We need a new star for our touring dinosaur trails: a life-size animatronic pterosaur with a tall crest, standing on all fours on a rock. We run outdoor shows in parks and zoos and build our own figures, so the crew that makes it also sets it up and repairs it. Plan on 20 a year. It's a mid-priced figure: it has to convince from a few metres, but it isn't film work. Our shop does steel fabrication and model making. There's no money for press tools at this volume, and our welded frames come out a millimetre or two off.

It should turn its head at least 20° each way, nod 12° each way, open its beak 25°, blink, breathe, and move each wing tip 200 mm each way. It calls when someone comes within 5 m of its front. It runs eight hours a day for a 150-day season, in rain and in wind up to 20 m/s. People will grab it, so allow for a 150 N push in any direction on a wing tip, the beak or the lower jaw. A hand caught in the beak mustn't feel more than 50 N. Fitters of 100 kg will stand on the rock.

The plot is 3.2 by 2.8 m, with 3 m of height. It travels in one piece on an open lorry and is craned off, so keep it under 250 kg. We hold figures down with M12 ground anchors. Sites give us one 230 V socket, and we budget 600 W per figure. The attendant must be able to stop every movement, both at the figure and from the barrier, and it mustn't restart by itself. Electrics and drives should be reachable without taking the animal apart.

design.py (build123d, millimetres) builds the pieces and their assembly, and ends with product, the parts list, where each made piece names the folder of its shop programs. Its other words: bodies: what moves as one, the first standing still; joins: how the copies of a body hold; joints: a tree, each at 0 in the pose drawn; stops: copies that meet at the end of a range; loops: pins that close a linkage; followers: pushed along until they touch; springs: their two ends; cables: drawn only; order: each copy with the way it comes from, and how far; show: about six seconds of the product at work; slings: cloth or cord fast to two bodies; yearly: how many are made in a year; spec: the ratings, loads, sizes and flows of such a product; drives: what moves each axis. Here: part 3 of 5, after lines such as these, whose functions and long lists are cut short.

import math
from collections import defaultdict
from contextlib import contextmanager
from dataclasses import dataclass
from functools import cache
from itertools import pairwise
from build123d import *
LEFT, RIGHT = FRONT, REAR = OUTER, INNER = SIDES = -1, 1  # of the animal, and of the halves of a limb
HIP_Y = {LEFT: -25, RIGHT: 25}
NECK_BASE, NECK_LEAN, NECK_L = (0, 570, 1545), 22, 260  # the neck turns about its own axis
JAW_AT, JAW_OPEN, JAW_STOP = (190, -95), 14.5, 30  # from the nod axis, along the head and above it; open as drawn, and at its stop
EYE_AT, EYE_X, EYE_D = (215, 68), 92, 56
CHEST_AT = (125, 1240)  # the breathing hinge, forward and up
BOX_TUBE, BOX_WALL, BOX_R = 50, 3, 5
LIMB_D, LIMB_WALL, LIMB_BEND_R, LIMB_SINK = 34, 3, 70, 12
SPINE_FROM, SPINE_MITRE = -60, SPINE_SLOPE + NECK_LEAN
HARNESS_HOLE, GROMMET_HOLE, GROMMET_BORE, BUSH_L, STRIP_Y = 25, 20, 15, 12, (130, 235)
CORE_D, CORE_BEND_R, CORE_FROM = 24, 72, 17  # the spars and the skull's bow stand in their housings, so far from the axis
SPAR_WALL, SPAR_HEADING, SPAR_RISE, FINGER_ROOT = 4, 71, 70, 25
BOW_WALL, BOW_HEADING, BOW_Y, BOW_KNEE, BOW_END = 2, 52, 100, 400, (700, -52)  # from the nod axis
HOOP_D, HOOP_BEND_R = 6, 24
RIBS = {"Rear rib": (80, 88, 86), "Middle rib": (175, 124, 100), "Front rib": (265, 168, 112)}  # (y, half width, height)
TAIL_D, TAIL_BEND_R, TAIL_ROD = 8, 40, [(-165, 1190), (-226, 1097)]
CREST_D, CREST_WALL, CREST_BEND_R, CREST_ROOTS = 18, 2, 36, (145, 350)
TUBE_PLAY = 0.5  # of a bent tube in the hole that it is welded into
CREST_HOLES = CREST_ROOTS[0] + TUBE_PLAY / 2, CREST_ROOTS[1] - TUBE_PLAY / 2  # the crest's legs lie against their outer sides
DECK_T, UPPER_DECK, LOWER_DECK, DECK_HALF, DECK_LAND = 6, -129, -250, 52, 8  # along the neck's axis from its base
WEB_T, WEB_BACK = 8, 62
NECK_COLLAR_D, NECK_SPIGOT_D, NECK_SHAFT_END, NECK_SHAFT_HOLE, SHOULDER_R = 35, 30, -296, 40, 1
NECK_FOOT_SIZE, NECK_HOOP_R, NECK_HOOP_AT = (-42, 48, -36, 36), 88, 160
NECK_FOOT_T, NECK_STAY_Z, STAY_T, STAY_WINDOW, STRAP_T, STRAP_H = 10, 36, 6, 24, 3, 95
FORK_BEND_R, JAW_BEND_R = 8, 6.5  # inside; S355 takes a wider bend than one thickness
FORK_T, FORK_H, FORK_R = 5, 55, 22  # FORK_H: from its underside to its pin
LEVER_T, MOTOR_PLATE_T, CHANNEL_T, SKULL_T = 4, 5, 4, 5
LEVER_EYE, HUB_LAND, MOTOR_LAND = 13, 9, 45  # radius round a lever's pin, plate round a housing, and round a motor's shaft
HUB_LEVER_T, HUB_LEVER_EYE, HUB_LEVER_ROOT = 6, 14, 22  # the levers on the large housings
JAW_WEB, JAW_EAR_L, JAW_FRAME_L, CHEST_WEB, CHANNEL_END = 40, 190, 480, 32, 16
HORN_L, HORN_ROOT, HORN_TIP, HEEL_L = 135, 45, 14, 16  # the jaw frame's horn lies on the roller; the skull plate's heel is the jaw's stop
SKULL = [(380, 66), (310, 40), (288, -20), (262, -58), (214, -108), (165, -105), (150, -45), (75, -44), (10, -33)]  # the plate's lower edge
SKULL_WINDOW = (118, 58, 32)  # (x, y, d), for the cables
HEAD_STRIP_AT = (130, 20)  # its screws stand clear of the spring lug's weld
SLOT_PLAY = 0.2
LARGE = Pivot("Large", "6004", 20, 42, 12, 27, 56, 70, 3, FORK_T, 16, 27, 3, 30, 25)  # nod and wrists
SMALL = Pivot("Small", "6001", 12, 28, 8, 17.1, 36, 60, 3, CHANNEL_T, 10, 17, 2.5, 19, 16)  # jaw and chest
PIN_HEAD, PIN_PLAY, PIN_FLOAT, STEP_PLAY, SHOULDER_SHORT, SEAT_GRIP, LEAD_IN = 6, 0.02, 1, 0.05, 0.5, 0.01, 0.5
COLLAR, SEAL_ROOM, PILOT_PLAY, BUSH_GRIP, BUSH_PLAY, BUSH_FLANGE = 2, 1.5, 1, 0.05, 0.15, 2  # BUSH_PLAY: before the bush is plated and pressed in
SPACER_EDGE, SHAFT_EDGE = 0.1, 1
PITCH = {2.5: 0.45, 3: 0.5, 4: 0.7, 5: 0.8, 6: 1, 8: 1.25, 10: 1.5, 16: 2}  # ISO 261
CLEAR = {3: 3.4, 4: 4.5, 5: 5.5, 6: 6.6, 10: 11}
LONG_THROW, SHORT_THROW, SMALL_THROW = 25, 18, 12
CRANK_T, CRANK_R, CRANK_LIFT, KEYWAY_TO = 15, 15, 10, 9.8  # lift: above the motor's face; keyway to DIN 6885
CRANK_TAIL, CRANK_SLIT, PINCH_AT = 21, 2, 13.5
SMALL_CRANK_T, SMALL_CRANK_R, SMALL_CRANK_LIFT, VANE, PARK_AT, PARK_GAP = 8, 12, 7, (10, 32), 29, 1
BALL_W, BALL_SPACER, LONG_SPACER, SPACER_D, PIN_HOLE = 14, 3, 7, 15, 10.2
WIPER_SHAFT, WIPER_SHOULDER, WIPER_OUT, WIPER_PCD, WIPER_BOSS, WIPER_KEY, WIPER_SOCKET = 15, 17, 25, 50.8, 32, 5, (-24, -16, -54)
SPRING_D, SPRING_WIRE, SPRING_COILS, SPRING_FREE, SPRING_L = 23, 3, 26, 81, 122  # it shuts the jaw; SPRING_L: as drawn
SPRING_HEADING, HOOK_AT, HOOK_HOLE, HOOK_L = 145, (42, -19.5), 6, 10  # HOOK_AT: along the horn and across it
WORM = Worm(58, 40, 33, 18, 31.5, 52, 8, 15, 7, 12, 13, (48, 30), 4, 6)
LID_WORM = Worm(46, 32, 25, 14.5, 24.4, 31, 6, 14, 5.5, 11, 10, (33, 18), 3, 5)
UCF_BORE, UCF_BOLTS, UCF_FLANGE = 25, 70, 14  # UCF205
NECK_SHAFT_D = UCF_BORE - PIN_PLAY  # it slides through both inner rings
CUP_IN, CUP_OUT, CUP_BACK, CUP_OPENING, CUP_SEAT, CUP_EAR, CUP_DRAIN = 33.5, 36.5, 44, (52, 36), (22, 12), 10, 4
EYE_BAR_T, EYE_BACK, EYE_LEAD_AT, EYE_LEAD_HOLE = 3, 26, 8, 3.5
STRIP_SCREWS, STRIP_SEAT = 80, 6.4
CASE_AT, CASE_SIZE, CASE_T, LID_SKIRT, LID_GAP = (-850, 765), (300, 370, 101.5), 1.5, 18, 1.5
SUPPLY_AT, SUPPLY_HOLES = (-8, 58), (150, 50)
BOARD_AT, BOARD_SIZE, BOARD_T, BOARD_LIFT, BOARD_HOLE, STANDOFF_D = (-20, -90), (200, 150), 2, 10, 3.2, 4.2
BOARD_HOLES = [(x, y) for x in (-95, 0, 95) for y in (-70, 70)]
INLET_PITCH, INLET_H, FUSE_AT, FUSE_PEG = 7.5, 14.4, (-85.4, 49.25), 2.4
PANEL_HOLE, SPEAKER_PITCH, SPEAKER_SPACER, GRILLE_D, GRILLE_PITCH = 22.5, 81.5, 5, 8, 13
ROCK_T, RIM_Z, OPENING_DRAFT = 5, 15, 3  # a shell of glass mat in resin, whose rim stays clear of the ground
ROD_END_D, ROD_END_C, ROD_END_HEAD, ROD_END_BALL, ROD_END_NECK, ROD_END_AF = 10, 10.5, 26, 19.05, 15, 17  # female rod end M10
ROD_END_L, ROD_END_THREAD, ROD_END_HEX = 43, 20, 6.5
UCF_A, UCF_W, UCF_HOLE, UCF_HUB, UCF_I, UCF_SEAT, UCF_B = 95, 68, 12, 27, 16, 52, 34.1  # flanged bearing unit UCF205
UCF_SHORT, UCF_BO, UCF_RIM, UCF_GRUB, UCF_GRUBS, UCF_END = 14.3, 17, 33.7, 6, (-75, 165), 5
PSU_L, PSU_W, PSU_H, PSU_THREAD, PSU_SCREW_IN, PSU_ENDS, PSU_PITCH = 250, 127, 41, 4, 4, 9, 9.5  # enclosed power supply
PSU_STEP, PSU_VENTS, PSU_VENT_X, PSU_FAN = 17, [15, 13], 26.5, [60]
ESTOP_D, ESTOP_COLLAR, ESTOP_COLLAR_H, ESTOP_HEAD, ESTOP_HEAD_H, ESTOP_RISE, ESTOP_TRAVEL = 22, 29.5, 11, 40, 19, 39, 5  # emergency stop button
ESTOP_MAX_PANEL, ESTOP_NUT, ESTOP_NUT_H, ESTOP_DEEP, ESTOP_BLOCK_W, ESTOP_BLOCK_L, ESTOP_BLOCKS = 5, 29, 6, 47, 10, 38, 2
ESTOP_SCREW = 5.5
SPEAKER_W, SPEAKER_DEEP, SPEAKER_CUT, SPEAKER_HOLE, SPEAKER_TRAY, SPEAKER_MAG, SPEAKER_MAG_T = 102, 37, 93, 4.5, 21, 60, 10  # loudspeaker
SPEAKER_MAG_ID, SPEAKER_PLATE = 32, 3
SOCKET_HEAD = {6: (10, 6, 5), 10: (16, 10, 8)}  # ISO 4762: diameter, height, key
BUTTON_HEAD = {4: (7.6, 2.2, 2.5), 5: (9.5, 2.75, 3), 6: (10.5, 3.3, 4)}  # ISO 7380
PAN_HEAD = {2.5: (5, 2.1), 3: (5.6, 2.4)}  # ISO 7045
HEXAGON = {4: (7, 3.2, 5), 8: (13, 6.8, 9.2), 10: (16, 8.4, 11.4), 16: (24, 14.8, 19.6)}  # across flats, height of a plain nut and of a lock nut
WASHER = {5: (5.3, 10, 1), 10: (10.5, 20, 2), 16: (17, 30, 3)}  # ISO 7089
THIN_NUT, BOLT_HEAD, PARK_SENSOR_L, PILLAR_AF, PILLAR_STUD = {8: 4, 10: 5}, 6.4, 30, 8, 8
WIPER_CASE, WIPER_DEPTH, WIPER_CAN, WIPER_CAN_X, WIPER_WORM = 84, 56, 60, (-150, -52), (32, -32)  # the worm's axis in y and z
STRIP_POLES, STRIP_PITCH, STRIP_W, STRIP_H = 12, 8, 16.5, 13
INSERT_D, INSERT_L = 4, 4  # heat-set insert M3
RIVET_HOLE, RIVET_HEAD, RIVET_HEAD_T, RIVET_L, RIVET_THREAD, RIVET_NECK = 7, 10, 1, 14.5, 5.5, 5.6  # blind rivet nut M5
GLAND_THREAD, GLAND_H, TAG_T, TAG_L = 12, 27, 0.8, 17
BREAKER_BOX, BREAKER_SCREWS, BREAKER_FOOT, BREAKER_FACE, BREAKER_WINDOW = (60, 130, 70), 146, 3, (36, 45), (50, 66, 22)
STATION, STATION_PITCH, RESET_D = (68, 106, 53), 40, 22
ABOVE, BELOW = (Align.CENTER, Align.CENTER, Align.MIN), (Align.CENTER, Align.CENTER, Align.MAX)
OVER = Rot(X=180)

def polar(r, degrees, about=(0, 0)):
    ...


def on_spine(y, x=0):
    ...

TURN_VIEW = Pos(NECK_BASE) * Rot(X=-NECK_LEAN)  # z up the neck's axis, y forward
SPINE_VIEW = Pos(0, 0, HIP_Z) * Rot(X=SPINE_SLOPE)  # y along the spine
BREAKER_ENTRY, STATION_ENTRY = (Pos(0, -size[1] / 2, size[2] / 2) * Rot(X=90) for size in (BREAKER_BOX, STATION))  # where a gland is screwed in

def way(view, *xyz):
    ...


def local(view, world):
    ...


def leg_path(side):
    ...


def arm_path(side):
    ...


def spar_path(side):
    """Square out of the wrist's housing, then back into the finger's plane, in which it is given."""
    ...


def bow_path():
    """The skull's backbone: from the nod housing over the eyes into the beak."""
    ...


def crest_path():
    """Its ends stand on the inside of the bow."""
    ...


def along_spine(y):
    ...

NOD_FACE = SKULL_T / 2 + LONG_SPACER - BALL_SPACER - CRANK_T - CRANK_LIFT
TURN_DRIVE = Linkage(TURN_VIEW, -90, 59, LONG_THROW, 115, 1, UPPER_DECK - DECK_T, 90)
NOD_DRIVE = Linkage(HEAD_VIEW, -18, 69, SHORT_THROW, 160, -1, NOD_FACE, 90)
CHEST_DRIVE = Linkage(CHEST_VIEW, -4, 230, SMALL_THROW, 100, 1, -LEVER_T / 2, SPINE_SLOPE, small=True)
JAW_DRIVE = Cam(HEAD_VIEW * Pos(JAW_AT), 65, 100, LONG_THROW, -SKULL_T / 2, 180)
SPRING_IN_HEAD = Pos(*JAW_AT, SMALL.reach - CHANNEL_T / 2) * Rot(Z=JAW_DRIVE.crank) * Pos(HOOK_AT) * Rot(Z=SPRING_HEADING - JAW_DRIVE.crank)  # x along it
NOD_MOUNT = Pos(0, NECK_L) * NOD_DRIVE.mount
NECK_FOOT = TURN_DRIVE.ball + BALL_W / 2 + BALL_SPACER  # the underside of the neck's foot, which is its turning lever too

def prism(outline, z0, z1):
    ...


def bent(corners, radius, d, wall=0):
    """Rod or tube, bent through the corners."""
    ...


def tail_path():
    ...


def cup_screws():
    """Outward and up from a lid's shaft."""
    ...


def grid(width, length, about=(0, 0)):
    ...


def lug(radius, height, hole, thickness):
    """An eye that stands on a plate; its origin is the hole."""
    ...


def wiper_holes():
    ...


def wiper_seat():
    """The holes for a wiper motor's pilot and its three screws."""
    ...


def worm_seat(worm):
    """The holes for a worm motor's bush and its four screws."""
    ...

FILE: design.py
def make_board():
    with BuildPart() as board:
        with BuildSketch():
            Rectangle(*BOARD_SIZE)
            with Locations(*BOARD_HOLES):
                Circle(BOARD_HOLE / 2, mode=Mode.SUBTRACT)
            with Locations(FUSE_AT):
                Circle(FUSE_PEG / 2, mode=Mode.SUBTRACT)
        extrude(amount=BOARD_T)
    return board.part


# ================================================================ Skeleton
def make_leg_core(side):
    return bent(leg_path(side), LIMB_BEND_R, LIMB_D, LIMB_WALL)


def make_arm_core(side):
    return bent(arm_path(side), LIMB_BEND_R, LIMB_D, LIMB_WALL)


def make_spar(side):
    return bent(spar_path(side), CORE_BEND_R, CORE_D, SPAR_WALL)


def make_hub_lever(drive):
    """Its hollow end is welded to a large housing."""
    with BuildPart() as lever:
        with BuildSketch():
            Polygon((0, -HUB_LEVER_ROOT), (drive.lever, -HUB_LEVER_EYE), (drive.lever, HUB_LEVER_EYE), (0, HUB_LEVER_ROOT), align=None)
            Circle(LARGE.outside / 2, mode=Mode.SUBTRACT)
            with Locations((drive.lever, 0)):
                Circle(HUB_LEVER_EYE)
                Circle(PIN_HOLE / 2, mode=Mode.SUBTRACT)
        extrude(amount=HUB_LEVER_T)
    return lever.part


def make_tail_rod():
    return bent(tail_path(), TAIL_BEND_R, TAIL_D)


def make_skull_bow():
    """The crest's tube stands in two holes in its top."""
    with BuildPart() as bow:
        add(bent(bow_path(), CORE_BEND_R, CORE_D, BOW_WALL))
        with BuildSketch(Plane.ZX.offset(BOW_Y)):
            with Locations(*((0, x) for x in CREST_HOLES)):
                Circle((CREST_D + TUBE_PLAY) / 2)
        extrude(amount=CORE_D, mode=Mode.SUBTRACT)
    return bow.part


def make_crest_tube():
    return bent(crest_path(), CREST_BEND_R, CREST_D, CREST_WALL)


def rib_path(name):
    _, half_width, height = RIBS[name]
    half = [(BOX_TUBE / 2, 0), (half_width, 0), (0.55 * half_width, height)]
    return [*half, *((-x, y) for x, y in reversed(half))]


def make_rib(name):
    return bent(rib_path(name), HOOP_BEND_R, HOOP_D)


def make_neck_hoop():
    with BuildPart() as hoop:
        Torus(NECK_HOOP_R, HOOP_D / 2)
    return hoop.part


def spine_end():
    """Where the spine's axis meets the web between the neck's bearings."""
    return (-WEB_BACK - local(TURN_VIEW, SPINE_VIEW.position).Y) / math.cos(math.radians(SPINE_MITRE))


def strip_screws(middle):
    return [middle + end * STRIP_SCREWS / 2 for end in (-1, 1)]


def harness_holes():
    """(side, y, diameter): each leg's cable crosses the spine, and leaves it through a grommet."""
    return [(wall, along_spine(HIP_Y[s]), d) for s in SIDES for wall, d in ((s, HARNESS_HOLE), (-s, GROMMET_HOLE))]


def make_spine():
    with BuildPart() as spine:
        with BuildSketch(Plane.ZX.offset(SPINE_FROM)):
            RectangleRounded(BOX_TUBE, BOX_TUBE, BOX_R)
            RectangleRounded(BOX_TUBE - 2 * BOX_WALL, BOX_TUBE - 2 * BOX_WALL, BOX_R - BOX_WALL, mode=Mode.SUBTRACT)
        extrude(amount=spine_end() - SPINE_FROM + BOX_TUBE)
        split(bisect_by=Plane((0, spine_end(), 0), z_dir=(0, *polar(1, -SPINE_MITRE))), keep=Keep.BOTTOM)
        for side, y, d in harness_holes():
            with BuildSketch(Plane.YZ):
                with Locations((y, 0)):
                    Circle(d / 2)
            extrude(amount=side * BOX_TUBE, mode=Mode.SUBTRACT)
        with BuildSketch():
            with Locations(*((0, y) for middle in STRIP_Y for y in strip_screws(middle))):
                Circle(2.5 / 2)  # M2.5
        extrude(amount=BOX_TUBE, mode=Mode.SUBTRACT)
    return spine.part


def bearing_deck():
    """A plate that takes a UCF205 under it."""
    with BuildSketch(mode=Mode.PRIVATE) as deck:
        with Locations((0, DECK_HALF)):
            RectangleRounded(2 * DECK_HALF, DECK_HALF + WEB_BACK + DECK_LAND, DECK_LAND, align=(Align.CENTER, Align.MAX))
        Circle(NECK_SHAFT_HOLE / 2, mode=Mode.SUBTRACT)
        with GridLocations(UCF_BOLTS, UCF_BOLTS, 2, 2):
            Circle(CLEAR[10] / 2, mode=Mode.SUBTRACT)
    return deck.sketch


def make_lower_deck():
    with BuildPart() as deck:
        extrude(bearing_deck(), amount=DECK_T)
    return deck.part


def make_upper_deck():
    x, y = TURN_DRIVE.shaft
    with BuildPart() as deck:
        with BuildSketch():
            add(bearing_deck())
            Polygon((DECK_HALF - DECK_LAND / 2, -WEB_BACK - DECK_LAND), (x, y - MOTOR_LAND + 6), (x + 15, y + MOTOR_LAND - 10), (DECK_HALF, DECK_HALF - 20),
                    (DECK_HALF - DECK_LAND / 2, 0), align=None)
            with Locations(TURN_DRIVE.mount):
                Circle(MOTOR_LAND - 4)
                add(wiper_seat(), mode=Mode.SUBTRACT)
        extrude(amount=DECK_T)
    return deck.part


def make_neck_web():
    with BuildPart() as web:
        with BuildSketch():
            Rectangle(2 * (DECK_HALF - DECK_LAND), UPPER_DECK - DECK_T - LOWER_DECK, align=(Align.CENTER, Align.MIN))
        extrude(amount=WEB_T)
    return web.part


def make_breath_plate():
    """Under the spine: it carries the breathing hinge and its motor."""
    under_spine = lambda x: (x, on_spine(CHEST_AT[0] + x).Z - along_spine(BOX_TUBE / 2) - CHEST_AT[1])
    hub, (x, y) = SMALL.outside / 2 + HUB_LAND, CHEST_DRIVE.shaft
    with BuildPart() as plate:
        with BuildSketch():
            Polygon(under_spine(-hub - 8), (-hub + 2, -6), (18, -18), (x - 20, y - 43), (x + 26, y - 43), under_spine(x + 26), align=None)
            Circle(hub - 1)
            Circle((SMALL.outside + SLOT_PLAY) / 2, mode=Mode.SUBTRACT)
            with Locations(CHEST_DRIVE.mount):
                add(worm_seat(WORM), mode=Mode.SUBTRACT)
            with Locations(CHEST_DRIVE.sensor):
                Circle(8 / 2, mode=Mode.SUBTRACT)  # M8 x 1
        extrude(amount=LEVER_T)
    return plate.part


# ================================================================ Neck and head
def turned(profile):
    with BuildPart() as piece:
        with BuildSketch(Plane.XZ):
            Polygon(*profile, align=None)
        revolve(axis=Axis.Z)
    return piece.part


NECK_COLLAR_L = NECK_FOOT - (UPPER_DECK - DECK_T - UCF_I + UCF_SHORT)


def make_neck_shaft():
    """Its spigot is welded into the neck's foot, and its collar stands on the upper bearing's inner ring."""
    with BuildPart() as shaft:
        Cylinder(NECK_SHAFT_D / 2, NECK_FOOT - NECK_SHAFT_END, align=BELOW)
        Cylinder(NECK_COLLAR_D / 2, NECK_COLLAR_L, align=BELOW)
        Cylinder(NECK_SPIGOT_D / 2, NECK_FOOT_T, align=ABOVE)
        fillet(shaft.edges().filter_by(GeomType.CIRCLE).group_by(Axis.Z)[1].sort_by(SortBy.RADIUS)[0], SHOULDER_R)
        ends = shaft.edges().filter_by(GeomType.CIRCLE).sort_by(Axis.Z)
        chamfer([ends[0], ends[-1]], SHAFT_EDGE)
    return shaft.part


def make_neck_foot():
    x0, x1, y0, y1 = NECK_FOOT_SIZE
    x, y = TURN_DRIVE.pin
    with BuildPart() as foot:
        with BuildSketch():
            with Locations((x0, y0)):
                RectangleRounded(x1 - x0, y1 - y0, DECK_LAND, align=Align.MIN)
            Polygon((x - LEVER_EYE, y), (x + LEVER_EYE, y), (2 * LEVER_EYE, 0), (-2 * LEVER_EYE, 0), align=None)
            with Locations(TURN_DRIVE.pin):
                Circle(LEVER_EYE)
                Circle(PIN_HOLE / 2, mode=Mode.SUBTRACT)
            Circle((NECK_SPIGOT_D + SLOT_PLAY) / 2, mode=Mode.SUBTRACT)
        extrude(amount=NECK_FOOT_T)
    return foot.part


def neck_upright(rise=0):
    """What stands between the neck's foot and its fork, seen from the right."""
    foot, top, half, (x, y) = NECK_FOOT + NECK_FOOT_T, NECK_L - FORK_H + rise, NECK_FOOT_SIZE[3] - DECK_LAND, tuple(NOD_MOUNT.position)[:2]
    with BuildSketch(mode=Mode.PRIVATE) as upright:
        Polygon((-half, foot), (half, foot), (half, y - 80), (x + 32, y - 25), (x + 32, y + 25), (FORK_R - 4, top), (4 - FORK_R, top), (-half, y), align=None)
        with Locations((x, y)):
            Circle(MOTOR_LAND - 4)
    return upright.sketch


def make_neck_plate():
    """It carries the nodding motor, and the hoop on two ears."""
    with BuildPart() as plate:
        with BuildSketch():
            add(neck_upright())
            with Locations((0, NECK_HOOP_AT)):
                Rectangle(2 * math.sqrt((NECK_HOOP_R - HOOP_D / 2) ** 2 - NOD_FACE ** 2), 2 * HOOP_D)
            with Locations(NOD_MOUNT):
                add(wiper_seat(), mode=Mode.SUBTRACT)
        extrude(amount=MOTOR_PLATE_T)
    return plate.part


def make_neck_stay():
    """It meets the fork in its bend. The crank's pin is reached through its window, with the head at mid travel."""
    bend = FORK_BEND_R + FORK_T
    with BuildPart() as stay:
        with BuildSketch():
            add(neck_upright(bend - math.sqrt(bend ** 2 - (NECK_STAY_Z - LARGE.reach + bend) ** 2)))
            with Locations(Pos(0, NECK_L) * Pos(NOD_DRIVE.crank_pin)):
                Circle(STAY_WINDOW / 2, mode=Mode.SUBTRACT)
        extrude(amount=STAY_T)
    return stay.part


def make_neck_strap():
    """Two of them close the neck's lower part to a box, which takes its twist."""
    with BuildPart() as strap:
        with BuildSketch():
            Rectangle(NECK_STAY_Z - NOD_FACE - MOTOR_PLATE_T, STRAP_H, align=Align.MIN)
        extrude(amount=STRAP_T)
    return strap.part


def make_skull_plate():
    """It hangs under the bow, and carries the jaw's pivot, stop and motor."""
    top, root = BOW_Y - CORE_D / 2, polar(CORE_D / 2, BOW_HEADING - 90)
    corner = polar((top - root[1]) / math.sin(math.radians(BOW_HEADING)), BOW_HEADING, root)
    with BuildPart() as skull:
        with BuildSketch() as outline:
            Polygon(root, *reversed(SKULL), (SKULL[0][0], top), corner, align=None)
            fillet(outline.vertices().sort_by_distance(corner)[0], CORE_BEND_R - CORE_D / 2)
            with Locations(Pos(JAW_AT) * Rot(Z=-JAW_STOP) * Pos(-CHANNEL_END, -JAW_WEB)):  # the heel
                Rectangle(HEEL_L, JAW_WEB + CHANNEL_END, align=(Align.MAX, Align.MIN))
            for pivot, at in ((LARGE, (0, 0)), (SMALL, JAW_AT)):
                with Locations(at):
                    Circle(pivot.outside / 2 + HUB_LAND)
                    Circle((pivot.outside + SLOT_PLAY) / 2, mode=Mode.SUBTRACT)
            with Locations(Pos(root) * Rot(Z=BOW_HEADING)):  # the bow passes through the hub into the housing
                Rectangle(LARGE.outside, CORE_D + SLOT_PLAY, align=Align.MIN, mode=Mode.SUBTRACT)
            for x, y, d in (SKULL_WINDOW, (*NOD_DRIVE.pin, PIN_HOLE)):
                with Locations((x, y)):
                    Circle(d / 2, mode=Mode.SUBTRACT)
            with Locations(Pos(JAW_AT) * JAW_DRIVE.mount):
                add(wiper_seat(), mode=Mode.SUBTRACT)
            with Locations(*((x, HEAD_STRIP_AT[1]) for x in strip_screws(HEAD_STRIP_AT[0]))):
                Circle(2.5 / 2, mode=Mode.SUBTRACT)  # M2.5
        extrude(amount=SKULL_T)
    return skull.part


def make_eye_bar():
    """It stands on the skull plate, carries a lid's motor, and closes the eye's socket."""
    with BuildPart() as bar:
        with BuildSketch():
            Circle(CUP_OUT)
            Rectangle(EYE_X - SKULL_T / 2, LID_WORM.width, align=(Align.MAX, Align.CENTER))
            with Locations(*cup_screws()):
                Circle(CUP_EAR / 2)
                Circle(CLEAR[3] / 2, mode=Mode.SUBTRACT)
            add(worm_seat(LID_WORM), mode=Mode.SUBTRACT)
        extrude(amount=EYE_BAR_T)
    return bar.part


def make_spring_lug():
    return lug(HOOK_L, SPRING_IN_HEAD.position.Z - SKULL_T / 2, HOOK_HOLE, LEVER_T)


def make_jaw_spring():
    with BuildPart() as spring:
        Cylinder(SPRING_D / 2, SPRING_L, align=ABOVE)
        Hole(SPRING_D / 2 - SPRING_WIRE)
    return spring.part


# ================================================================ Pivots and cranks
def make_housing(pivot):
    """A bearing is pressed into each end, up to a collar; the bore between them centres the spacer. The large one has a blind socket for a spar or the skull's bow."""
    with BuildPart() as housing:
        Cylinder(pivot.outside / 2, pivot.length)
        Hole((pivot.spacer + PILOT_PLAY) / 2)
        with Locations(*((0, 0, end * pivot.length / 2) for end in (-1, 1))):
            Cylinder(pivot.seat / 2 - COLLAR, 2 * (pivot.width + SEAL_ROOM), mode=Mode.SUBTRACT)
            Cylinder((pivot.seat - SEAT_GRIP) / 2, 2 * pivot.width, mode=Mode.SUBTRACT)
        ends = housing.edges().filter_by(GeomType.CIRCLE).group_by(Axis.Z)
        chamfer(ends[0] + ends[-1], LEAD_IN)
        if pivot is LARGE:
            with BuildSketch(Plane.YZ.offset(CORE_FROM)):
                Circle((CORE_D + TUBE_PLAY) / 2)
            extrude(amount=pivot.outside, mode=Mode.SUBTRACT)
    return housing.part

def sleeve(outside, bore, length):
    with BuildPart() as piece:
        with BuildSketch():
            Circle(outside / 2)
            Circle(bore / 2, mode=Mode.SUBTRACT)
        extrude(amount=length)
        chamfer(piece.edges().filter_by(GeomType.CIRCLE), SPACER_EDGE)
    return piece.part


def make_inner_spacer(pivot):
    return sleeve(pivot.spacer, pivot.bore + SLOT_PLAY, pivot.length - 2 * pivot.width)


def bush_profile(pivot):
    """The outside of an outer spacer, from the end of its spigot; z = 0 is the inside of the cheek."""
    spigot, flange, end = (pivot.hole + BUSH_GRIP) / 2, pivot.spacer / 2 + BUSH_FLANGE, SHOULDER_SHORT - pivot.cheek
    return [(spigot - LEAD_IN, end), (spigot, end + LEAD_IN), (spigot, 0), (flange, 0), (flange, pivot.gap - BUSH_FLANGE), (pivot.spacer / 2, pivot.gap)]


def make_outer_spacer(pivot):
    """A bush that is pressed into one cheek; its coned flange leads the housing in."""
    profile, bore = bush_profile(pivot), (pivot.bore + BUSH_PLAY) / 2
    return turned([(bore, profile[0][1]), *profile, (bore, pivot.gap)])


def make_ball_spacer(length):
    return sleeve(SPACER_D, PIN_HOLE, length)


def pin_profile(pivot):
    """From the threaded tip to the underside of the head. The step under the head slides in the near cheek, and bears on the inner ring."""
    r, thread, root, shoulder = (pivot.bore - PIN_PLAY) / 2, pivot.thread / 2, pivot.thread / 2 - 0.75 * PITCH[pivot.thread], -pivot.shank
    tip, lead, step, ring = shoulder - pivot.thread_l, thread - root, (pivot.hole - STEP_PLAY) / 2, -PIN_FLOAT - pivot.cheek - pivot.gap
    return [(root, tip), (thread, tip + lead), (thread, shoulder - pivot.relief), (root, shoulder - pivot.relief), (root, shoulder),
            (r - LEAD_IN, shoulder), (r, shoulder + LEAD_IN), (r, ring), (step - LEAD_IN, ring), (step, ring + LEAD_IN), (step, 0)]


def make_pin(pivot):
    profile = pin_profile(pivot)
    with BuildPart() as pin:
        with BuildSketch(Plane.XZ):
            Polygon((0, profile[0][1]), *profile, (0, 0), align=None)
        revolve(axis=Axis.Z)
        with BuildSketch():
            RegularPolygon(pivot.head / 2, 6, major_radius=False)
        extrude(amount=PIN_HEAD)
    return pin.part


def crank_blank(throw):
    with BuildPart() as blank:
        with BuildSketch() as outline:
            with Locations((0, throw)):
                Rectangle(2 * CRANK_R, throw + CRANK_TAIL, align=(Align.CENTER, Align.MAX))
                Circle(CRANK_R)
                Circle(ROD_END_D / 2, mode=Mode.SUBTRACT)  # M10
            fillet(outline.vertices().group_by(Axis.Y)[0], 2)
            Circle(WIPER_SHAFT / 2, mode=Mode.SUBTRACT)
            Rectangle(KEYWAY_TO, WIPER_KEY, align=(Align.MIN, Align.CENTER), mode=Mode.SUBTRACT)
        extrude(amount=CRANK_T)
    return blank.part


def make_crank(throw):
    """A keyed hub with a slit, which a screw draws tight on the motor's shaft."""
    blank = crank_blank(throw)
    with BuildPart() as crank:
        add(blank)
        with BuildSketch(Plane.YZ):
            with Locations((-PINCH_AT, CRANK_T / 2)):
                Circle(6 / 2)  # M6
        extrude(amount=-CRANK_R, mode=Mode.SUBTRACT)
        with BuildSketch(Plane.YZ):
            with Locations((-PINCH_AT, CRANK_T / 2)):
                Circle(CLEAR[6] / 2)
        extrude(amount=CRANK_R, mode=Mode.SUBTRACT)
        Box(CRANK_SLIT, CRANK_TAIL, CRANK_T, align=(Align.CENTER, Align.MAX, Align.MIN), mode=Mode.SUBTRACT)
    return crank.part


def make_small_crank():
    """Its vane passes the park sensor once a turn."""
    with BuildPart() as crank:
        with BuildSketch():
            with Locations((0, SMALL_THROW / 2)):
                SlotCenterToCenter(SMALL_THROW, 2 * SMALL_CRANK_R, rotation=90)
            RectangleRounded(*VANE, 2, align=(Align.CENTER, Align.MAX))
            Circle(WORM.shaft / 2, mode=Mode.SUBTRACT)
            with Locations((0, SMALL_THROW)):
                Circle(ROD_END_D / 2, mode=Mode.SUBTRACT)  # M10
        extrude(amount=SMALL_CRANK_T)
        with BuildSketch(Plane.YZ):  # the set screw bears on the shaft's flat
            with Locations((0, SMALL_CRANK_T / 2)):
                Circle(4 / 2)  # M4
        extrude(amount=SMALL_CRANK_R, mode=Mode.SUBTRACT)
    return crank.part


# ================================================================ Bought parts
def hexagon(across, z0, z1):
    """A hexagon with its corners broken."""
    with BuildPart(mode=Mode.PRIVATE) as bar:
        with Locations((0, 0, z0)):
            Cylinder(across * 0.58, z1 - z0, align=ABOVE)
        chamfer(bar.edges().filter_by(GeomType.CIRCLE), min(across * 0.06, (z1 - z0) / 5))
        with BuildSketch(Plane.XY.offset(z0)):
            RegularPolygon(across / 2, 6, major_radius=False)
        extrude(amount=z1 - z0, mode=Mode.INTERSECT)
    return bar.part


def shank(d, length):
    with BuildPart(mode=Mode.PRIVATE) as stem:
        Cylinder(d / 2, length, align=BELOW)
        chamfer(stem.edges().sort_by(Axis.Z)[0], min(0.12 * d, 0.6))
    return stem.part


def socket(key, top, depth):
    return prism([polar(key / math.sqrt(3), 60 * k) for k in range(6)], top - depth, top)


def make_cap_screw(d, length):
    head, height, key = SOCKET_HEAD[d]
    with BuildPart() as screw:
        Cylinder(head / 2, height, align=ABOVE)
        chamfer(screw.edges().sort_by(Axis.Z)[-1], height / 10)
        add(shank(d, length))
        add(socket(key, height, 0.55 * height), mode=Mode.SUBTRACT)
    return screw.part


def make_button_screw(d, length):
    head, height, key = BUTTON_HEAD[d]
    with BuildPart() as screw:
        with BuildSketch(Plane.XZ):
            with BuildLine():
                Polyline((0.22 * head + 0.3, height), (0, height), (0, 0), (head / 2, 0), (head / 2, 0.15 * height))
                RadiusArc((head / 2, 0.15 * height), (0.22 * head + 0.3, height), -0.6 * head)
            make_face()
        revolve(axis=Axis.Z)
        add(shank(d, length))
        add(socket(key, height, 0.65 * height), mode=Mode.SUBTRACT)
    return screw.part


def make_pan_screw(d, length):
    head, height = PAN_HEAD[d]
    with BuildPart() as screw:
        Cylinder(head / 2, height, align=ABOVE)
        fillet(screw.edges().sort_by(Axis.Z)[-1], 0.5 * height)
        add(shank(d, length))
        with Locations((0, 0, height)), PolarLocations(0, 2, angular_range=180):
            Box(0.5 * head, 0.12 * head, 0.6 * height, align=BELOW, mode=Mode.SUBTRACT)
    return screw.part


def make_bolt(d, length):
    with BuildPart() as bolt:
        add(hexagon(HEXAGON[d][0], 0, BOLT_HEAD))
        add(shank(d, length))
    return bolt.part


def make_set_screw(d, length):
    with BuildPart() as screw:
        add(shank(d, length))
        add(socket(d / 2, 0, 0.6 * d), mode=Mode.SUBTRACT)
    return screw.part


def make_threaded_rod(length):
    with BuildPart() as stud:
        add(shank(ROD_END_D, length))
    return stud.part


def make_nut(d, height):
    with BuildPart() as nut:
        add(hexagon(HEXAGON[d][0], 0, height))
        Hole(d / 2)
    return nut.part


def make_lock_nut(d):
    across, thread, height = HEXAGON[d]
    with BuildPart() as nut:
        add(hexagon(across, 0, thread))
        with Locations((0, 0, thread)):
            Cone(0.47 * across, 0.4 * across, height - thread, align=ABOVE)
        Hole(d / 2)
    return nut.part


def make_ring(bore, outside, height):
    """A washer, a sleeve, a standoff, or one ring of a sealed bearing."""
    with BuildPart() as ring:
        Cylinder(outside / 2, height, align=ABOVE)
        Hole(bore / 2)
    return ring.part


def make_insert():
    with BuildPart() as insert:
        Cylinder(INSERT_D / 2, INSERT_L, align=BELOW)
        Hole(3 / 2)
    return insert.part


def make_outer_ring(pivot):
    with BuildPart() as ring:
        Cylinder(pivot.seat / 2, pivot.width, align=ABOVE)
        with Locations((0, 0, 0), (0, 0, pivot.width)):  # the seals lie a little deep
            Cylinder(pivot.seat / 2 - COLLAR - 0.5, 0.6, mode=Mode.SUBTRACT)
        Hole(pivot.ring / 2 + 0.05)
    return ring.part


def make_wiper_motor():
    """A ribbed gear case on three bosses, the motor's can beside it, and the socket for supply and park switch."""
    (y, z), (end, flange) = WIPER_WORM, WIPER_CAN_X
    with BuildPart() as motor:
        with BuildSketch(Plane.XZ):
            Polygon((0, CRANK_LIFT - 1), (WIPER_BOSS / 2, CRANK_LIFT - 1), (WIPER_BOSS / 2, -8), (WIPER_CASE / 2 - 4, -12), (WIPER_CASE / 2, -16), (WIPER_CASE / 2, -44),
                    (WIPER_CASE / 2 - 3, -44), (WIPER_CASE / 2 - 8, -WIPER_DEPTH + 6), (0, -WIPER_DEPTH + 6), align=None)
        revolve(axis=Axis.Z)
        with Locations(*wiper_holes()):
            Cylinder(7, 16, align=BELOW)
        with PolarLocations(WIPER_PCD / 4, 3), Locations((0, 0, -3)):
            Box(WIPER_PCD / 2, 3, 10, align=BELOW)
        with BuildSketch(Plane((0, y, z), x_dir=(1, 0, 0), z_dir=(0, 0, 1))):
            Polygon((30, 0), (30, 9), (24, 13), (flange + 14, 14), (flange + 4, WIPER_CAN / 2 + 1), (flange, WIPER_CAN / 2 + 1), (flange, WIPER_CAN / 2), (end + 14, WIPER_CAN / 2),
                    (end + 8, WIPER_CAN / 2 - 6), (end + 8, 10), (end, 9), (end, 0), align=None)
        revolve(axis=Axis((0, y, z), (1, 0, 0)))
        with Locations(WIPER_SOCKET):
            Box(26, 16, 12)
        with Locations(*wiper_holes()):
            Cylinder(6 / 2, 14, align=BELOW, mode=Mode.SUBTRACT)  # M6
        Cylinder(WIPER_SHOULDER / 2 + 0.05, 80, mode=Mode.SUBTRACT)
    return motor.part


def make_wiper_shaft():
    with BuildPart() as shaft:
        with Locations((0, 0, CRANK_LIFT)):
            Cylinder(WIPER_SHOULDER / 2, CRANK_LIFT + 40, align=BELOW)
            Cylinder(WIPER_SHAFT / 2, WIPER_OUT - CRANK_LIFT, align=ABOVE)
        chamfer(shaft.edges().sort_by(Axis.Z)[-1], LEAD_IN)
        with Locations((0, 0, CRANK_LIFT + CRANK_T / 2)):
            Box(KEYWAY_TO - 0.3, WIPER_KEY, CRANK_T - 1, align=(Align.MIN, Align.CENTER, Align.CENTER))  # its key, DIN 6885
    return shaft.part


def make_worm_motor(worm):
    with BuildPart() as motor:
        with BuildSketch():
            with Locations((worm.end - worm.length / 2, 0)):
                RectangleRounded(worm.length, worm.width, 3)
        extrude(amount=-worm.height)
        Cylinder(worm.boss / 2, 0.8, align=ABOVE)
        with Locations(Location((worm.back, 0, -worm.height / 2), (0, 90, 0))):
            Cylinder(worm.can / 2, worm.can_l, align=ABOVE)
            Cylinder(0.2 * worm.can, 2.4, align=BELOW)
        with Locations(*((worm.back - 4, side * 0.33 * worm.can, -worm.height / 2) for side in SIDES)):
            Box(8, 0.5, 2.8)  # solder tags
        with Locations(*worm.holes):
            Cylinder(worm.screw / 2, worm.deep, align=BELOW, mode=Mode.SUBTRACT)
        Cylinder(worm.shaft / 2 + 0.05, 2 * (worm.height - 2), mode=Mode.SUBTRACT)
    return motor.part


def make_worm_shaft(worm):
    tail = 2 - worm.height
    with BuildPart() as shaft:
        with Locations((0, 0, tail)):
            Cylinder(worm.shaft / 2, worm.out - tail, align=ABOVE)
        chamfer(shaft.edges().filter_by(GeomType.CIRCLE), 0.4)
        with Locations((worm.flat, 0, worm.out)):
            Box(worm.shaft, worm.shaft, 2 * worm.flat_l, mode=Mode.SUBTRACT)
    return shaft.part


def make_park_sensor():
    """Its face lies on z = 0, and its lead leaves at the back."""
    with BuildPart() as sensor:
        Cylinder(8 / 2, PARK_SENSOR_L, align=BELOW)
        Cylinder(2.5, PARK_SENSOR_L + 5, align=BELOW)
    return sensor.part


def make_eye():
    """It is screwed on by the flat at its back, where the lamp's lead leaves too."""
    with BuildPart() as eye:
        Sphere(EYE_D / 2)
        split(bisect_by=Plane.XY.offset(-EYE_BACK))
        with Locations((0, 0, -EYE_BACK)):
            Cylinder(6 / 2, 12, align=ABOVE, mode=Mode.SUBTRACT)  # M6
    return eye.part


def make_terminal_strip():
    with BuildPart() as strip:
        Box(STRIP_POLES * STRIP_PITCH - 3, 5, STRIP_SEAT, align=ABOVE)
        with GridLocations(STRIP_PITCH, 0, STRIP_POLES, 1):
            Box(STRIP_PITCH - 1, STRIP_W, STRIP_SEAT, align=ABOVE)
        with GridLocations(STRIP_PITCH, 8.4, STRIP_POLES, 2):
            Cylinder(3.05, STRIP_H, align=ABOVE)
            with Locations((0, 0, STRIP_H)):
                Cylinder(2.2, 1.5, align=BELOW, mode=Mode.SUBTRACT)
        with GridLocations(STRIP_PITCH, STRIP_W, STRIP_POLES, 2), Locations((0, 0, 3.4)):
            Cylinder(1.4, 8, rotation=(90, 0, 0), mode=Mode.SUBTRACT)
        with GridLocations(STRIP_SCREWS, 0, 2, 1):
            Hole(2.7 / 2)
    return strip.part


def make_grommet(hole, bore, panel):
    return turned([(bore / 2, 2), (hole / 2 + 1.5, 2), (hole / 2 + 2, 0), (hole / 2, 0), (hole / 2, -panel), (hole / 2 + 2, -panel), (hole / 2 + 1.5, -panel - 2), (bore / 2, -panel - 2)])


def make_leg_bush():
    """A rubber lip over the sawn end of a leg's core."""
    bore = LIMB_D / 2 - LIMB_WALL
    return turned([(bore - 4, 2), (LIMB_D / 2, 2), (LIMB_D / 2, 0), (bore, 0), (bore, -BUSH_L), (bore - 4, -BUSH_L)])


def make_rivet_nut():
    """Drawn before it is set."""
    body, neck = RIVET_HOLE / 2, RIVET_NECK / 2
    return turned([(neck, RIVET_HEAD_T), (RIVET_HEAD / 2, RIVET_HEAD_T), (RIVET_HEAD / 2, 0), (body, 0), (body, -RIVET_L), (5 / 2, -RIVET_L),
                   (5 / 2, RIVET_THREAD - RIVET_L), (neck, RIVET_THREAD - RIVET_L)])


def make_gland():
    with BuildPart() as gland:
        add(hexagon(25, 1, 6.5))
        add(hexagon(25, 7.5, 17))
        add(turned([(0, -GLAND_THREAD), (10, -GLAND_THREAD), (10, 0), (12.5, 0), (12.5, 1), (10.6, 1), (10.6, 8), (12, 8), (12, 19), (11, 24), (7.7, GLAND_H), (0, GLAND_H)]))
        Hole(13 / 2)
    return gland.part


def make_panel_nut(thread, across, height):
    with BuildPart() as nut:
        add(hexagon(across, 0, height))
        Hole(thread / 2)
    return nut.part


def make_ring_terminal():
    """Its barrel points along -x."""
    with BuildPart() as tag:
        with BuildSketch():
            Circle(4)
            Rectangle(9, 3.6, align=(Align.MAX, Align.CENTER))
            Circle(4.3 / 2, mode=Mode.SUBTRACT)
        extrude(amount=TAG_T)
        with Locations(Pos(-TAG_L, 0, 2.3) * Rot(Y=90)):
            Cylinder(2.2, 10, align=ABOVE)
    return tag.part


def make_pillar():
    with BuildPart() as pillar:
        add(hexagon(PILLAR_AF, 0, CASE_SIZE[2] - CASE_T))
        add(shank(5, PILLAR_STUD))
        with Locations((0, 0, CASE_SIZE[2] - CASE_T)):
            Cylinder(5 / 2, 12, align=BELOW, mode=Mode.SUBTRACT)  # M5
    return pillar.part


def closed_box(size, entry):
    """A moulded box with a tapped M20 entry."""
    with BuildPart(mode=Mode.PRIVATE) as box:
        with BuildSketch():
            RectangleRounded(*size[:2], 6)
        extrude(amount=size[2])
        fillet(box.edges().group_by(Axis.Z)[-1], 3)
        with Locations(entry):
            Cylinder(20 / 2, 2 * (GLAND_THREAD + 2), mode=Mode.SUBTRACT)
    return box.part


def make_breaker_box():
    """The cord goes on through a sealed spigot in its back."""
    with BuildPart() as box:
        add(closed_box(BREAKER_BOX, BREAKER_ENTRY))
        with BuildSketch():
            SlotCenterToCenter(BREAKER_SCREWS, 14, rotation=90)
            with GridLocations(0, BREAKER_SCREWS, 1, 2):
                Circle(CLEAR[4] / 2, mode=Mode.SUBTRACT)
        extrude(amount=BREAKER_FOOT)
        Cylinder(20 / 2, GLAND_THREAD, align=BELOW)
    return box.part


def make_breaker():
    """What shows of it in its box: the face, with lever and test button."""
    with BuildPart() as breaker:
        Box(*BREAKER_FACE, 6, align=ABOVE)
        with Locations((0, -8)):
            Box(BREAKER_FACE[0] - 6, 10, 14, align=ABOVE)
        with Locations((9, 13)):
            Cylinder(4, 9, align=ABOVE)
    return breaker.part


def make_breaker_window():
    with BuildPart() as window:
        Box(*BREAKER_WINDOW, align=ABOVE)
        fillet(window.edges().filter_by(Axis.Z), 4)
        offset(amount=-2, openings=window.faces().sort_by(Axis.Z)[0])
    return window.part


def station_buttons():
    return [Pos(0, end * STATION_PITCH / 2, STATION[2]) for end in (1, -1)]


def make_station():
    with BuildPart() as station:
        add(closed_box(STATION, STATION_ENTRY))
        with Locations(*station_buttons()):
            Cylinder(ESTOP_COLLAR / 2, ESTOP_COLLAR_H - 0.8, align=ABOVE)
    return station.part


def make_reset_button():
    with BuildPart() as button:
        with Locations((0, 0, ESTOP_COLLAR_H - 0.8)):
            Cylinder(RESET_D / 2, 3, align=ABOVE)
    return button.part


def make_infrared_sensor():
    """A lens on a threaded body, whose collar lies on z = 0."""
    with BuildPart() as sensor:
        Sphere(11.5, arc_size1=0, align=ABOVE)
        Cylinder(15, 3, align=ABOVE)
        Cylinder(22 / 2, 28, align=BELOW)
    return sensor.part


def make_plug():
    """CEE 7/7; its face lies on z = 0, and its cord leaves along +z."""
    with BuildPart() as plug:
        add(turned([(0, 0), (18.4, 0), (18.4, 17.5), (19.75, 17.5), (19.75, 21.5), (10, 38), (7, 38), (5.5, 62), (0, 62)]))
        with GridLocations(0, 36.8, 1, 2):
            Box(9, 6.4, 17.5, align=ABOVE, mode=Mode.SUBTRACT)
        with GridLocations(19, 0, 2, 1):
            Cylinder(2.4, 19, align=BELOW)
    return plug.part


def make_rod_end_body():
    with BuildPart() as body:
        with Locations(Location((0, 0, 0), (90, 0, 0))):
            Cylinder(ROD_END_HEAD / 2, ROD_END_C)
        fillet(body.edges().filter_by(GeomType.CIRCLE), ROD_END_C * 0.15)
        with Locations((0, 0, -ROD_END_L)):
            Cylinder(ROD_END_NECK / 2, ROD_END_L - ROD_END_BALL / 4 - ROD_END_HEAD / 4, align=(Align.CENTER, Align.CENTER, Align.MIN))
        with BuildSketch(Plane.XY.offset(-ROD_END_L)):
            RegularPolygon(ROD_END_AF / 2, 6, major_radius=False)
        extrude(amount=ROD_END_HEX)
        with Locations((0, 0, -ROD_END_L)):
            Cylinder(ROD_END_D / 2, ROD_END_THREAD, align=(Align.CENTER, Align.CENTER, Align.MIN), mode=Mode.SUBTRACT)  # tapped
        with Locations(Location((0, ROD_END_C / 2, 0), (90, 0, 0)), Location((0, -ROD_END_C / 2, 0), (90, 0, 0))):
            Cylinder(ROD_END_BALL * 0.35 + ROD_END_HEAD * 0.15, ROD_END_C * 0.1, mode=Mode.SUBTRACT)  # the race lies a little below the eye's faces
        Sphere(ROD_END_BALL / 2 + 0.03, mode=Mode.SUBTRACT)
    return body.part


def make_rod_end_ball():
    with BuildPart() as ball:
        Sphere(ROD_END_BALL / 2)
        Box(ROD_END_BALL, BALL_W, ROD_END_BALL, mode=Mode.INTERSECT)
        with Locations(Location((0, 0, 0), (90, 0, 0))):
            Cylinder(ROD_END_D / 2, BALL_W, mode=Mode.SUBTRACT)
    return ball.part


def make_ucf_housing():
    with BuildPart() as housing:
        with BuildSketch():
            RectangleRounded(UCF_A, UCF_A, (UCF_A - UCF_BOLTS) / 2)
        extrude(amount=UCF_FLANGE)
        fillet(housing.edges().group_by(Axis.Z)[-1], 1.5)
        with Locations((0, 0, UCF_FLANGE)):
            Cone(UCF_W / 2 - 0.5, 0.46 * UCF_W, UCF_HUB - UCF_FLANGE, align=(Align.CENTER, Align.CENTER, Align.MIN))
        with Locations(Pos(0, 0, (UCF_FLANGE + UCF_HUB) / 2 + 1) * Rot(0, 0, -90) * Rot(0, 90, 0)):  # the grease nipple
            Cylinder(3.5, UCF_W / 2 + 4, align=(Align.CENTER, Align.CENTER, Align.MIN))
            Cylinder(2.2, UCF_W / 2 + 8, align=(Align.CENTER, Align.CENTER, Align.MIN))
        with Locations((0, 0, UCF_I)):
            Sphere(UCF_SEAT / 2 + 0.05, mode=Mode.SUBTRACT)  # the insert swivels in this seat
        with Locations((0, 0, UCF_I / 2)):
            Box(UCF_SEAT + 0.1, UCF_BO + 0.6, UCF_I, mode=Mode.SUBTRACT)  # the insert goes in here, turned on edge
        Cylinder(0.42 * UCF_A, 0.7 * UCF_FLANGE, mode=Mode.SUBTRACT)  # the back is hollow
        with GridLocations(UCF_BOLTS, UCF_BOLTS, 2, 2):
            Cylinder(UCF_HOLE / 2, 3 * UCF_FLANGE, mode=Mode.SUBTRACT)
    return housing.part


def make_ucf_outer_ring():
    with BuildPart() as ring:
        Sphere(UCF_SEAT / 2)
        Cylinder(UCF_SEAT, UCF_BO, mode=Mode.INTERSECT)
        Cylinder(UCF_RIM / 2 + 0.05, UCF_BO, mode=Mode.SUBTRACT)
        with Locations((0, 0, -UCF_BO / 2), (0, 0, UCF_BO / 2)):
            Cylinder(0.2 * UCF_RIM + 0.3 * UCF_SEAT, 2.4, mode=Mode.SUBTRACT)  # the seals lie a little deep
    return ring.part


def grub_places():
    """On the shaft, where the tips of an inner ring's two grub screws bear; z points outward."""
    return [Pos(Z=UCF_B - UCF_END) * Rot(Z=turn) * Pos(NECK_SHAFT_D / 2, 0) * Rot(Y=90) for turn in UCF_GRUBS]


def make_ucf_inner_ring():
    with BuildPart() as ring:
        Cylinder(UCF_RIM / 2, UCF_B, align=ABOVE)
        Hole(UCF_BORE / 2)
        chamfer(ring.edges().filter_by(GeomType.CIRCLE).group_by(SortBy.RADIUS)[0], SHOULDER_R)
        with Locations(*grub_places()):
            Cylinder(UCF_GRUB / 2, 2 * UCF_GRUB, mode=Mode.SUBTRACT)  # M6
    return ring.part


def make_supply():
    edge = PSU_L / 2 - PSU_STEP  # the cover ends here, the terminals begin
    side = -PSU_W / 2 + 3 + PSU_ENDS * PSU_PITCH / 2  # middle of the terminals
    low = Align.CENTER, Align.CENTER, Align.MIN
    with BuildPart() as supply:
        with Locations((-PSU_STEP / 2, 0, 0)):
            Box(PSU_L - PSU_STEP, PSU_W, PSU_H, align=low)
        Box(PSU_L, PSU_W, 1.5, align=low)
        with Locations((edge + PSU_STEP / 2 - 1, side, 0)):
            Box(PSU_STEP - 2, PSU_ENDS * PSU_PITCH + 1.5, PSU_H - 13, align=low)
        with Locations(*[(edge + PSU_STEP / 2 - 1, side + (k - PSU_ENDS / 2) * PSU_PITCH, 0) for k in range(PSU_ENDS + 1)]):
            Box(PSU_STEP - 2, 1.5, PSU_H - 5, align=low)
        with Locations(*[(edge + PSU_STEP / 2, side + (k + 0.5 - PSU_ENDS / 2) * PSU_PITCH, PSU_H - 13) for k in range(PSU_ENDS)]):
            Cylinder(PSU_PITCH * 0.35, 2.5, align=low)  # terminal screws
        with Locations(*[(edge + PSU_STEP / 2, side + (k + 0.5 - PSU_ENDS / 2) * PSU_PITCH, PSU_H - 10.5) for k in range(PSU_ENDS)]):
            Box(PSU_PITCH * 0.6, 1, 1.6, mode=Mode.SUBTRACT)
        with Locations(Location((edge, PSU_W / 2 - 5, PSU_H / 2), (0, 90, 0))):
            Cylinder(2.5, 4, align=low)  # trims the output voltage
        with Locations((PSU_VENT_X, 0, PSU_H)):
            with GridLocations(8, 8, *PSU_VENTS):
                Cylinder(2.5, 2, mode=Mode.SUBTRACT)
        for fan in PSU_FAN:
            with BuildSketch(Plane.XY.offset(PSU_H)):
                with Locations((-PSU_L / 2 + fan / 2 + 8, 0)):
                    for r in (1, 0.78, 0.56):
                        Circle(r * fan / 2)
                        Circle(r * fan / 2 - 4, mode=Mode.SUBTRACT)
                    Rectangle(fan, 3, mode=Mode.SUBTRACT)
                    Rectangle(3, fan, mode=Mode.SUBTRACT)
            extrude(amount=-1, mode=Mode.SUBTRACT)
        with Locations(*[(x, y, 0) for x, y in grid(*SUPPLY_HOLES)]):
            Cylinder(PSU_THREAD / 2, PSU_SCREW_IN, align=low, mode=Mode.SUBTRACT)
    return supply.part


def make_estop_body():
    with BuildPart() as body:
        Cylinder(ESTOP_COLLAR / 2, ESTOP_COLLAR_H, align=(Align.CENTER, Align.CENTER, Align.MIN))
        fillet(body.edges().group_by(Axis.Z)[-1], 1.2)
        Cylinder(ESTOP_D / 2, ESTOP_MAX_PANEL + ESTOP_NUT_H + 2, rotation=(180, 0, 0), align=(Align.CENTER, Align.CENTER, Align.MIN))
        with Locations((0, 0, ESTOP_COLLAR_H)):
            Cylinder(0.41 * ESTOP_D + 0.15, 2 * ESTOP_TRAVEL + 2, mode=Mode.SUBTRACT)  # the head's stem slides here
    return body.part


def make_estop_head():
    with BuildPart() as head:
        with Locations((0, 0, ESTOP_RISE - ESTOP_HEAD_H / 2)):
            Cylinder(ESTOP_HEAD / 2, ESTOP_HEAD_H)
        fillet(head.edges().group_by(Axis.Z)[-1], 0.5 * ESTOP_HEAD_H)
        fillet(head.edges().group_by(Axis.Z)[0], 1.5)
        with Locations((0, 0, ESTOP_COLLAR_H - 0.8)):
            Cylinder(0.41 * ESTOP_D, ESTOP_RISE - ESTOP_COLLAR_H - 2, align=(Align.CENTER, Align.CENTER, Align.MIN))
        with BuildSketch(Plane.XY.offset(ESTOP_RISE)):  # arrows that show the way to turn
            for a in (0, 120, 240):
                SlotArc(CenterArc((0, 0), 0.19 * ESTOP_HEAD, a, 60), 0.035 * ESTOP_HEAD)
                with Locations(Location((0.19 * ESTOP_HEAD * math.cos(math.radians(a)), 0.19 * ESTOP_HEAD * math.sin(math.radians(a)), 0), (0, 0, a + 30))):
                    RegularPolygon(0.07 * ESTOP_HEAD, 3)
        extrude(amount=-0.7, mode=Mode.SUBTRACT)
    return head.part


def make_estop_nut():
    with BuildPart() as nut:
        with Locations((0, 0, -ROCK_T - ESTOP_NUT_H / 2)):
            Cylinder(ESTOP_NUT / 2, ESTOP_NUT_H)
            with PolarLocations(ESTOP_NUT / 2, 12):
                Cylinder(0.05 * ESTOP_NUT, ESTOP_NUT_H, mode=Mode.SUBTRACT)
            Cylinder(ESTOP_D / 2, ESTOP_NUT_H, mode=Mode.SUBTRACT)
    return nut.part


def make_estop_contacts():
    top = -ESTOP_MAX_PANEL - ESTOP_NUT_H - 2
    with BuildPart() as contacts:
        with Locations((0, 0, top - 3)):
            Box(ESTOP_COLLAR, ESTOP_COLLAR, 6)  # coupling on the body's end
        fillet(contacts.edges().filter_by(Axis.Z), 2)
        with Locations((0, 0, (top - 6 - ESTOP_DEEP) / 2)):
            with GridLocations(ESTOP_BLOCK_W, 0, ESTOP_BLOCKS, 1):
                Box(ESTOP_BLOCK_W - 0.3, ESTOP_BLOCK_L, ESTOP_DEEP + top - 6)
        with GridLocations(ESTOP_BLOCK_W, ESTOP_BLOCK_L, ESTOP_BLOCKS, 2):
            with Locations((0, 0, 8 - ESTOP_DEEP)):
                Box(4.5, 12, 4.5, mode=Mode.SUBTRACT)  # the wire goes in at the block's end
        with GridLocations(ESTOP_BLOCK_W, ESTOP_BLOCK_L - 10, ESTOP_BLOCKS, 2):
            with Locations((0, 0, -ESTOP_DEEP)):
                Cylinder(ESTOP_SCREW / 2 + 0.5, 6, mode=Mode.SUBTRACT)
            with Locations((0, 0, 2.2 - ESTOP_DEEP)):
                Cylinder(ESTOP_SCREW / 2, 2.4)  # terminal screw, sunk
            with Locations((0, 0, 1 - ESTOP_DEEP)):
                Box(ESTOP_SCREW, 1, 1.6, mode=Mode.SUBTRACT)
    return contacts.part


def make_speaker_frame():
    a, b = SPEAKER_CUT / 2 - 1.5, min(SPEAKER_MAG / 2 + 3, SPEAKER_CUT / 2 - 2)
    with BuildPart() as frame:
        with BuildSketch(Plane.XZ):  # 0.8 mm sheet, pressed to a bowl
            with BuildLine():
                Polyline((0, -SPEAKER_TRAY), (b, -SPEAKER_TRAY), (a + 0.9, 0), (a + 0.9, 0.8), (a, 0.8), (b - 0.9, -SPEAKER_TRAY + 0.8), (0, -SPEAKER_TRAY + 0.8), close=True)
            make_face()
        revolve(axis=Axis.Z)
        with PolarLocations((a + b) / 2, 4):
            with Locations((0, 0, -SPEAKER_TRAY * 0.48)):
                Box(12, SPEAKER_CUT * 0.42, SPEAKER_TRAY * 0.5, mode=Mode.SUBTRACT)  # windows behind the cone
        with BuildSketch():
            with BuildSketch(mode=Mode.PRIVATE) as rounds:
                Circle(SPEAKER_W / 2)
                with GridLocations(SPEAKER_PITCH, SPEAKER_PITCH, 2, 2):
                    Circle(SPEAKER_HOLE)
            make_hull(rounds.sketch.edges())
            Circle(a, mode=Mode.SUBTRACT)
            with GridLocations(SPEAKER_PITCH, SPEAKER_PITCH, 2, 2):
                Circle(SPEAKER_HOLE / 2, mode=Mode.SUBTRACT)
        extrude(amount=0.8)
        with Locations((0, 0, -SPEAKER_TRAY), (0, 0, -SPEAKER_TRAY - SPEAKER_PLATE - SPEAKER_MAG_T)):
            Cylinder(SPEAKER_MAG / 2 - 1, SPEAKER_PLATE, align=(Align.CENTER, Align.CENTER, Align.MAX))
        with Locations((0, 0, -SPEAKER_TRAY)):
            Cylinder(SPEAKER_MAG_ID / 2 - 2, SPEAKER_DEEP - SPEAKER_TRAY, align=(Align.CENTER, Align.CENTER, Align.MAX))  # the pole
    return frame.part


def make_speaker_magnet():
    with BuildPart() as magnet:
        with Locations((0, 0, -SPEAKER_TRAY - SPEAKER_PLATE)):
            Cylinder(SPEAKER_MAG / 2, SPEAKER_MAG_T, align=(Align.CENTER, Align.CENTER, Align.MAX))
            Cylinder(SPEAKER_MAG_ID / 2, SPEAKER_MAG_T, align=(Align.CENTER, Align.CENTER, Align.MAX), mode=Mode.SUBTRACT)
        chamfer(magnet.edges().filter_by(GeomType.CIRCLE), 0.5)
    return magnet.part


def make_speaker_cone():
    a, c, low, roll = SPEAKER_CUT / 2 - 1.5, SPEAKER_MAG_ID / 2 - 1.4, -SPEAKER_TRAY + 2.5, 0.08 * SPEAKER_W
    with BuildPart() as cone:
        with BuildSketch(Plane.XZ):  # edge, half-round roll, cone and dust cap: one curve drawn twice, 0.4 mm apart
            with BuildLine():
                for z in (0.8, 1.2):
                    Line((a + 1.5, z), (a - 0.5, z))
                    ThreePointArc((a - 0.5, z), (a - 0.5 - roll / 2, z + 0.35 * roll), (a - 0.5 - roll, z))
                    Line((a - 0.5 - roll, z), (c, low + z))
                    ThreePointArc((c, low + z), (c / 2, low + z + 0.26 * c), (0, low + z + 0.35 * c))
                Line((a + 1.5, 0.8), (a + 1.5, 1.2))
                Line((0, low + 0.35 * c + 0.8), (0, low + 0.35 * c + 1.2))
            make_face()
        revolve(axis=Axis.Z)
        with BuildSketch(Plane.XY.offset(0.8)):  # the card ring that holds the edge down
            Circle(SPEAKER_W / 2 - 0.5)
            Circle(a + 0.5, mode=Mode.SUBTRACT)
            with GridLocations(SPEAKER_PITCH, SPEAKER_PITCH, 2, 2):
                Circle(SPEAKER_HOLE, mode=Mode.SUBTRACT)
        extrude(amount=1.2)
    return cone.part


def make_speaker_terminals():
    inner = SPEAKER_MAG / 2 - 0.9
    long = min(SPEAKER_CUT / 2 - 0.8, SPEAKER_MAG / 2 + 8) - inner  # so that the tags pass the cut-out
    with BuildPart() as terminals:
        with Locations((0, -inner, -SPEAKER_TRAY)):
            Box(10, 2.8, 1, align=(Align.CENTER, Align.MAX, Align.MAX))  # fibre board under the bowl's floor
        with Locations((-3, -inner, -SPEAKER_TRAY - 1), (3, -inner, -SPEAKER_TRAY - 1)):
            Box(2.4, long, 0.5, align=(Align.CENTER, Align.MAX, Align.MAX))
    return terminals.part


# ================================================================ Layout, in the order of assembly
PLACES, BODIES, JOINS, SLINGS, STEPS = defaultdict(list), defaultdict(list), [], [], [[]]
UP, AHEAD, ACROSS = Vector(0, 0, 1), Vector(0, 1, 0), Vector(1, 0, 0)


def listed(vector):
    return [round(v, 4) for v in Vector(vector)]


def copy_of(name, place, body):
    PLACES[name].append(place)
    BODIES[body].append(f"{name}-{len(PLACES[name])}")
    return BODIES[body][-1]


def bring(copies, *moves):
    """One step: the copies come in backward along these moves."""
    how = {"path": [listed(move) for move in moves]} if len(moves) > 1 else {"from": listed(moves[0].normalized()), "travel": round(moves[0].length)}
    STEPS[-1].append({"put": list(copies), **how})


def put(name, place, body="frame", come=40, **joins):
    """One copy. It comes so far down its own z axis, or backward along a move or a list of moves."""
    copy = copy_of(name, place, body)
    bring([copy], *(come if isinstance(come, list) else [come if isinstance(come, Vector) else way(place, 0, 0, come)]))
    JOINS.extend([copy, other, kind] for kind, others in joins.items() for other in others)
    return copy


def put_all(name, places, body="frame", come=40, **joins):
    """Like copies side by side, which all come the same way."""
    copies = [copy_of(name, place, body) for place in places]
    bring(copies, come if isinstance(come, Vector) else way(places[0], 0, 0, come))
    JOINS.extend([copy, other, kind] for kind, others in joins.items() for other in others for copy in copies)
    return copies


def put_unit(parts, *moves):
    """The parts of one bought unit: (name, place, body)."""
    copies = [copy_of(*part) for part in parts]
    bring(copies, *moves)
    return copies


@contextmanager
def aside(name):
    STEPS.append([])
    yield
    steps = STEPS.pop()
    STEPS[-1].append({"group": name, "steps": steps})


def set_bearings(pivot, view, housing, outer_body, inner_body):
    """Both bearings of a pivot, with the spacer between their inner rings."""
    for end in (-1, 1):
        place = view * Pos(Z=end * (pivot.length - pivot.width) / 2 - pivot.width / 2)
        outer, _ = put_unit([(f"{pivot.name} bearing outer ring", place, outer_body), (f"{pivot.name} bearing inner ring", place, inner_body)], way(view, 0, 0, end * 30))
        JOINS.append([outer, housing, "press"])
        if end < 0:
            put(f"{pivot.name} inner spacer", view * Pos(Z=pivot.width - pivot.length / 2), inner_body, pivot.length)


def set_bush(pivot, view, body, fork):
    put(f"{pivot.name} outer spacer", view * Pos(Z=-pivot.span / 2), body, 15, press=[fork])


def set_pin(pivot, view, body):
    """Pin, washer and lock nut. The nut clamps the inner rings against the far cheek, so the fork's width needn't be true."""
    put(f"{pivot.name} pin", view * Pos(Z=pivot.reach + PIN_FLOAT), body, pivot.shank + pivot.thread_l + 5)
    put(f"M{pivot.thread} washer", view * Pos(Z=-pivot.reach) * OVER, body, pivot.thread_l + 5)
    put(f"M{pivot.thread} lock nut", view * Pos(Z=-pivot.reach - WASHER[pivot.thread][2]) * OVER, body, pivot.thread_l + 5)


MOTORS = {}


def set_motor(axis, drive, body, plate_t, name="Wiper motor", beside=None):
    """A gearmotor behind its plate, and the crank on its shaft."""
    mount = drive.view * Pos(Z=drive.face) * drive.mount
    turned_to = drive.view * Pos(*drive.shaft, drive.face) * Rot(Z=drive.crank - 90)
    moves = [way(mount, 0, 0, -WIPER_OUT - 0.5), beside] if beside else [way(mount, 0, 0, -100)]
    MOTORS[axis] = put_unit([(name, mount, body), (f"{name} shaft", turned_to, f"{axis} crank")], *moves)
    if drive.small:
        put_all("M4 x 8 screw", [mount * Pos(*hole, plate_t) for hole in WORM.holes], body, 200)
        sensor = drive.view * Pos(Z=drive.face) * drive.sensor
        put("Park sensor", sensor * Pos(Z=SMALL_CRANK_LIFT - PARK_GAP), body, -20)
        put("Sensor nut", sensor * OVER, body, PARK_SENSOR_L + 5)
        put("Small crank", turned_to * Pos(Z=SMALL_CRANK_LIFT), f"{axis} crank", 200)
        put("M4 set screw", turned_to * Pos(WORM.flat - WORM.shaft / 2 + 8, 0, SMALL_CRANK_LIFT + SMALL_CRANK_T / 2) * Rot(Y=90), f"{axis} crank", 12)
    else:
        put_all("M6 x 16 screw", [mount * Pos(*hole, plate_t) for hole in wiper_holes()], body, 18)
        crank = put("Crank" if drive.throw == SHORT_THROW else "Long crank", turned_to * Pos(Z=CRANK_LIFT), f"{axis} crank", CRANK_T + 2)
        put("M6 x 25 screw", turned_to * Pos(CRANK_R, -PINCH_AT, CRANK_LIFT + CRANK_T / 2) * Rot(Y=90), f"{axis} crank", 28)
        JOINS.append([crank, MOTORS[axis][1], "clamp"])


def stud_length(drive):
    return drive.rod - 50
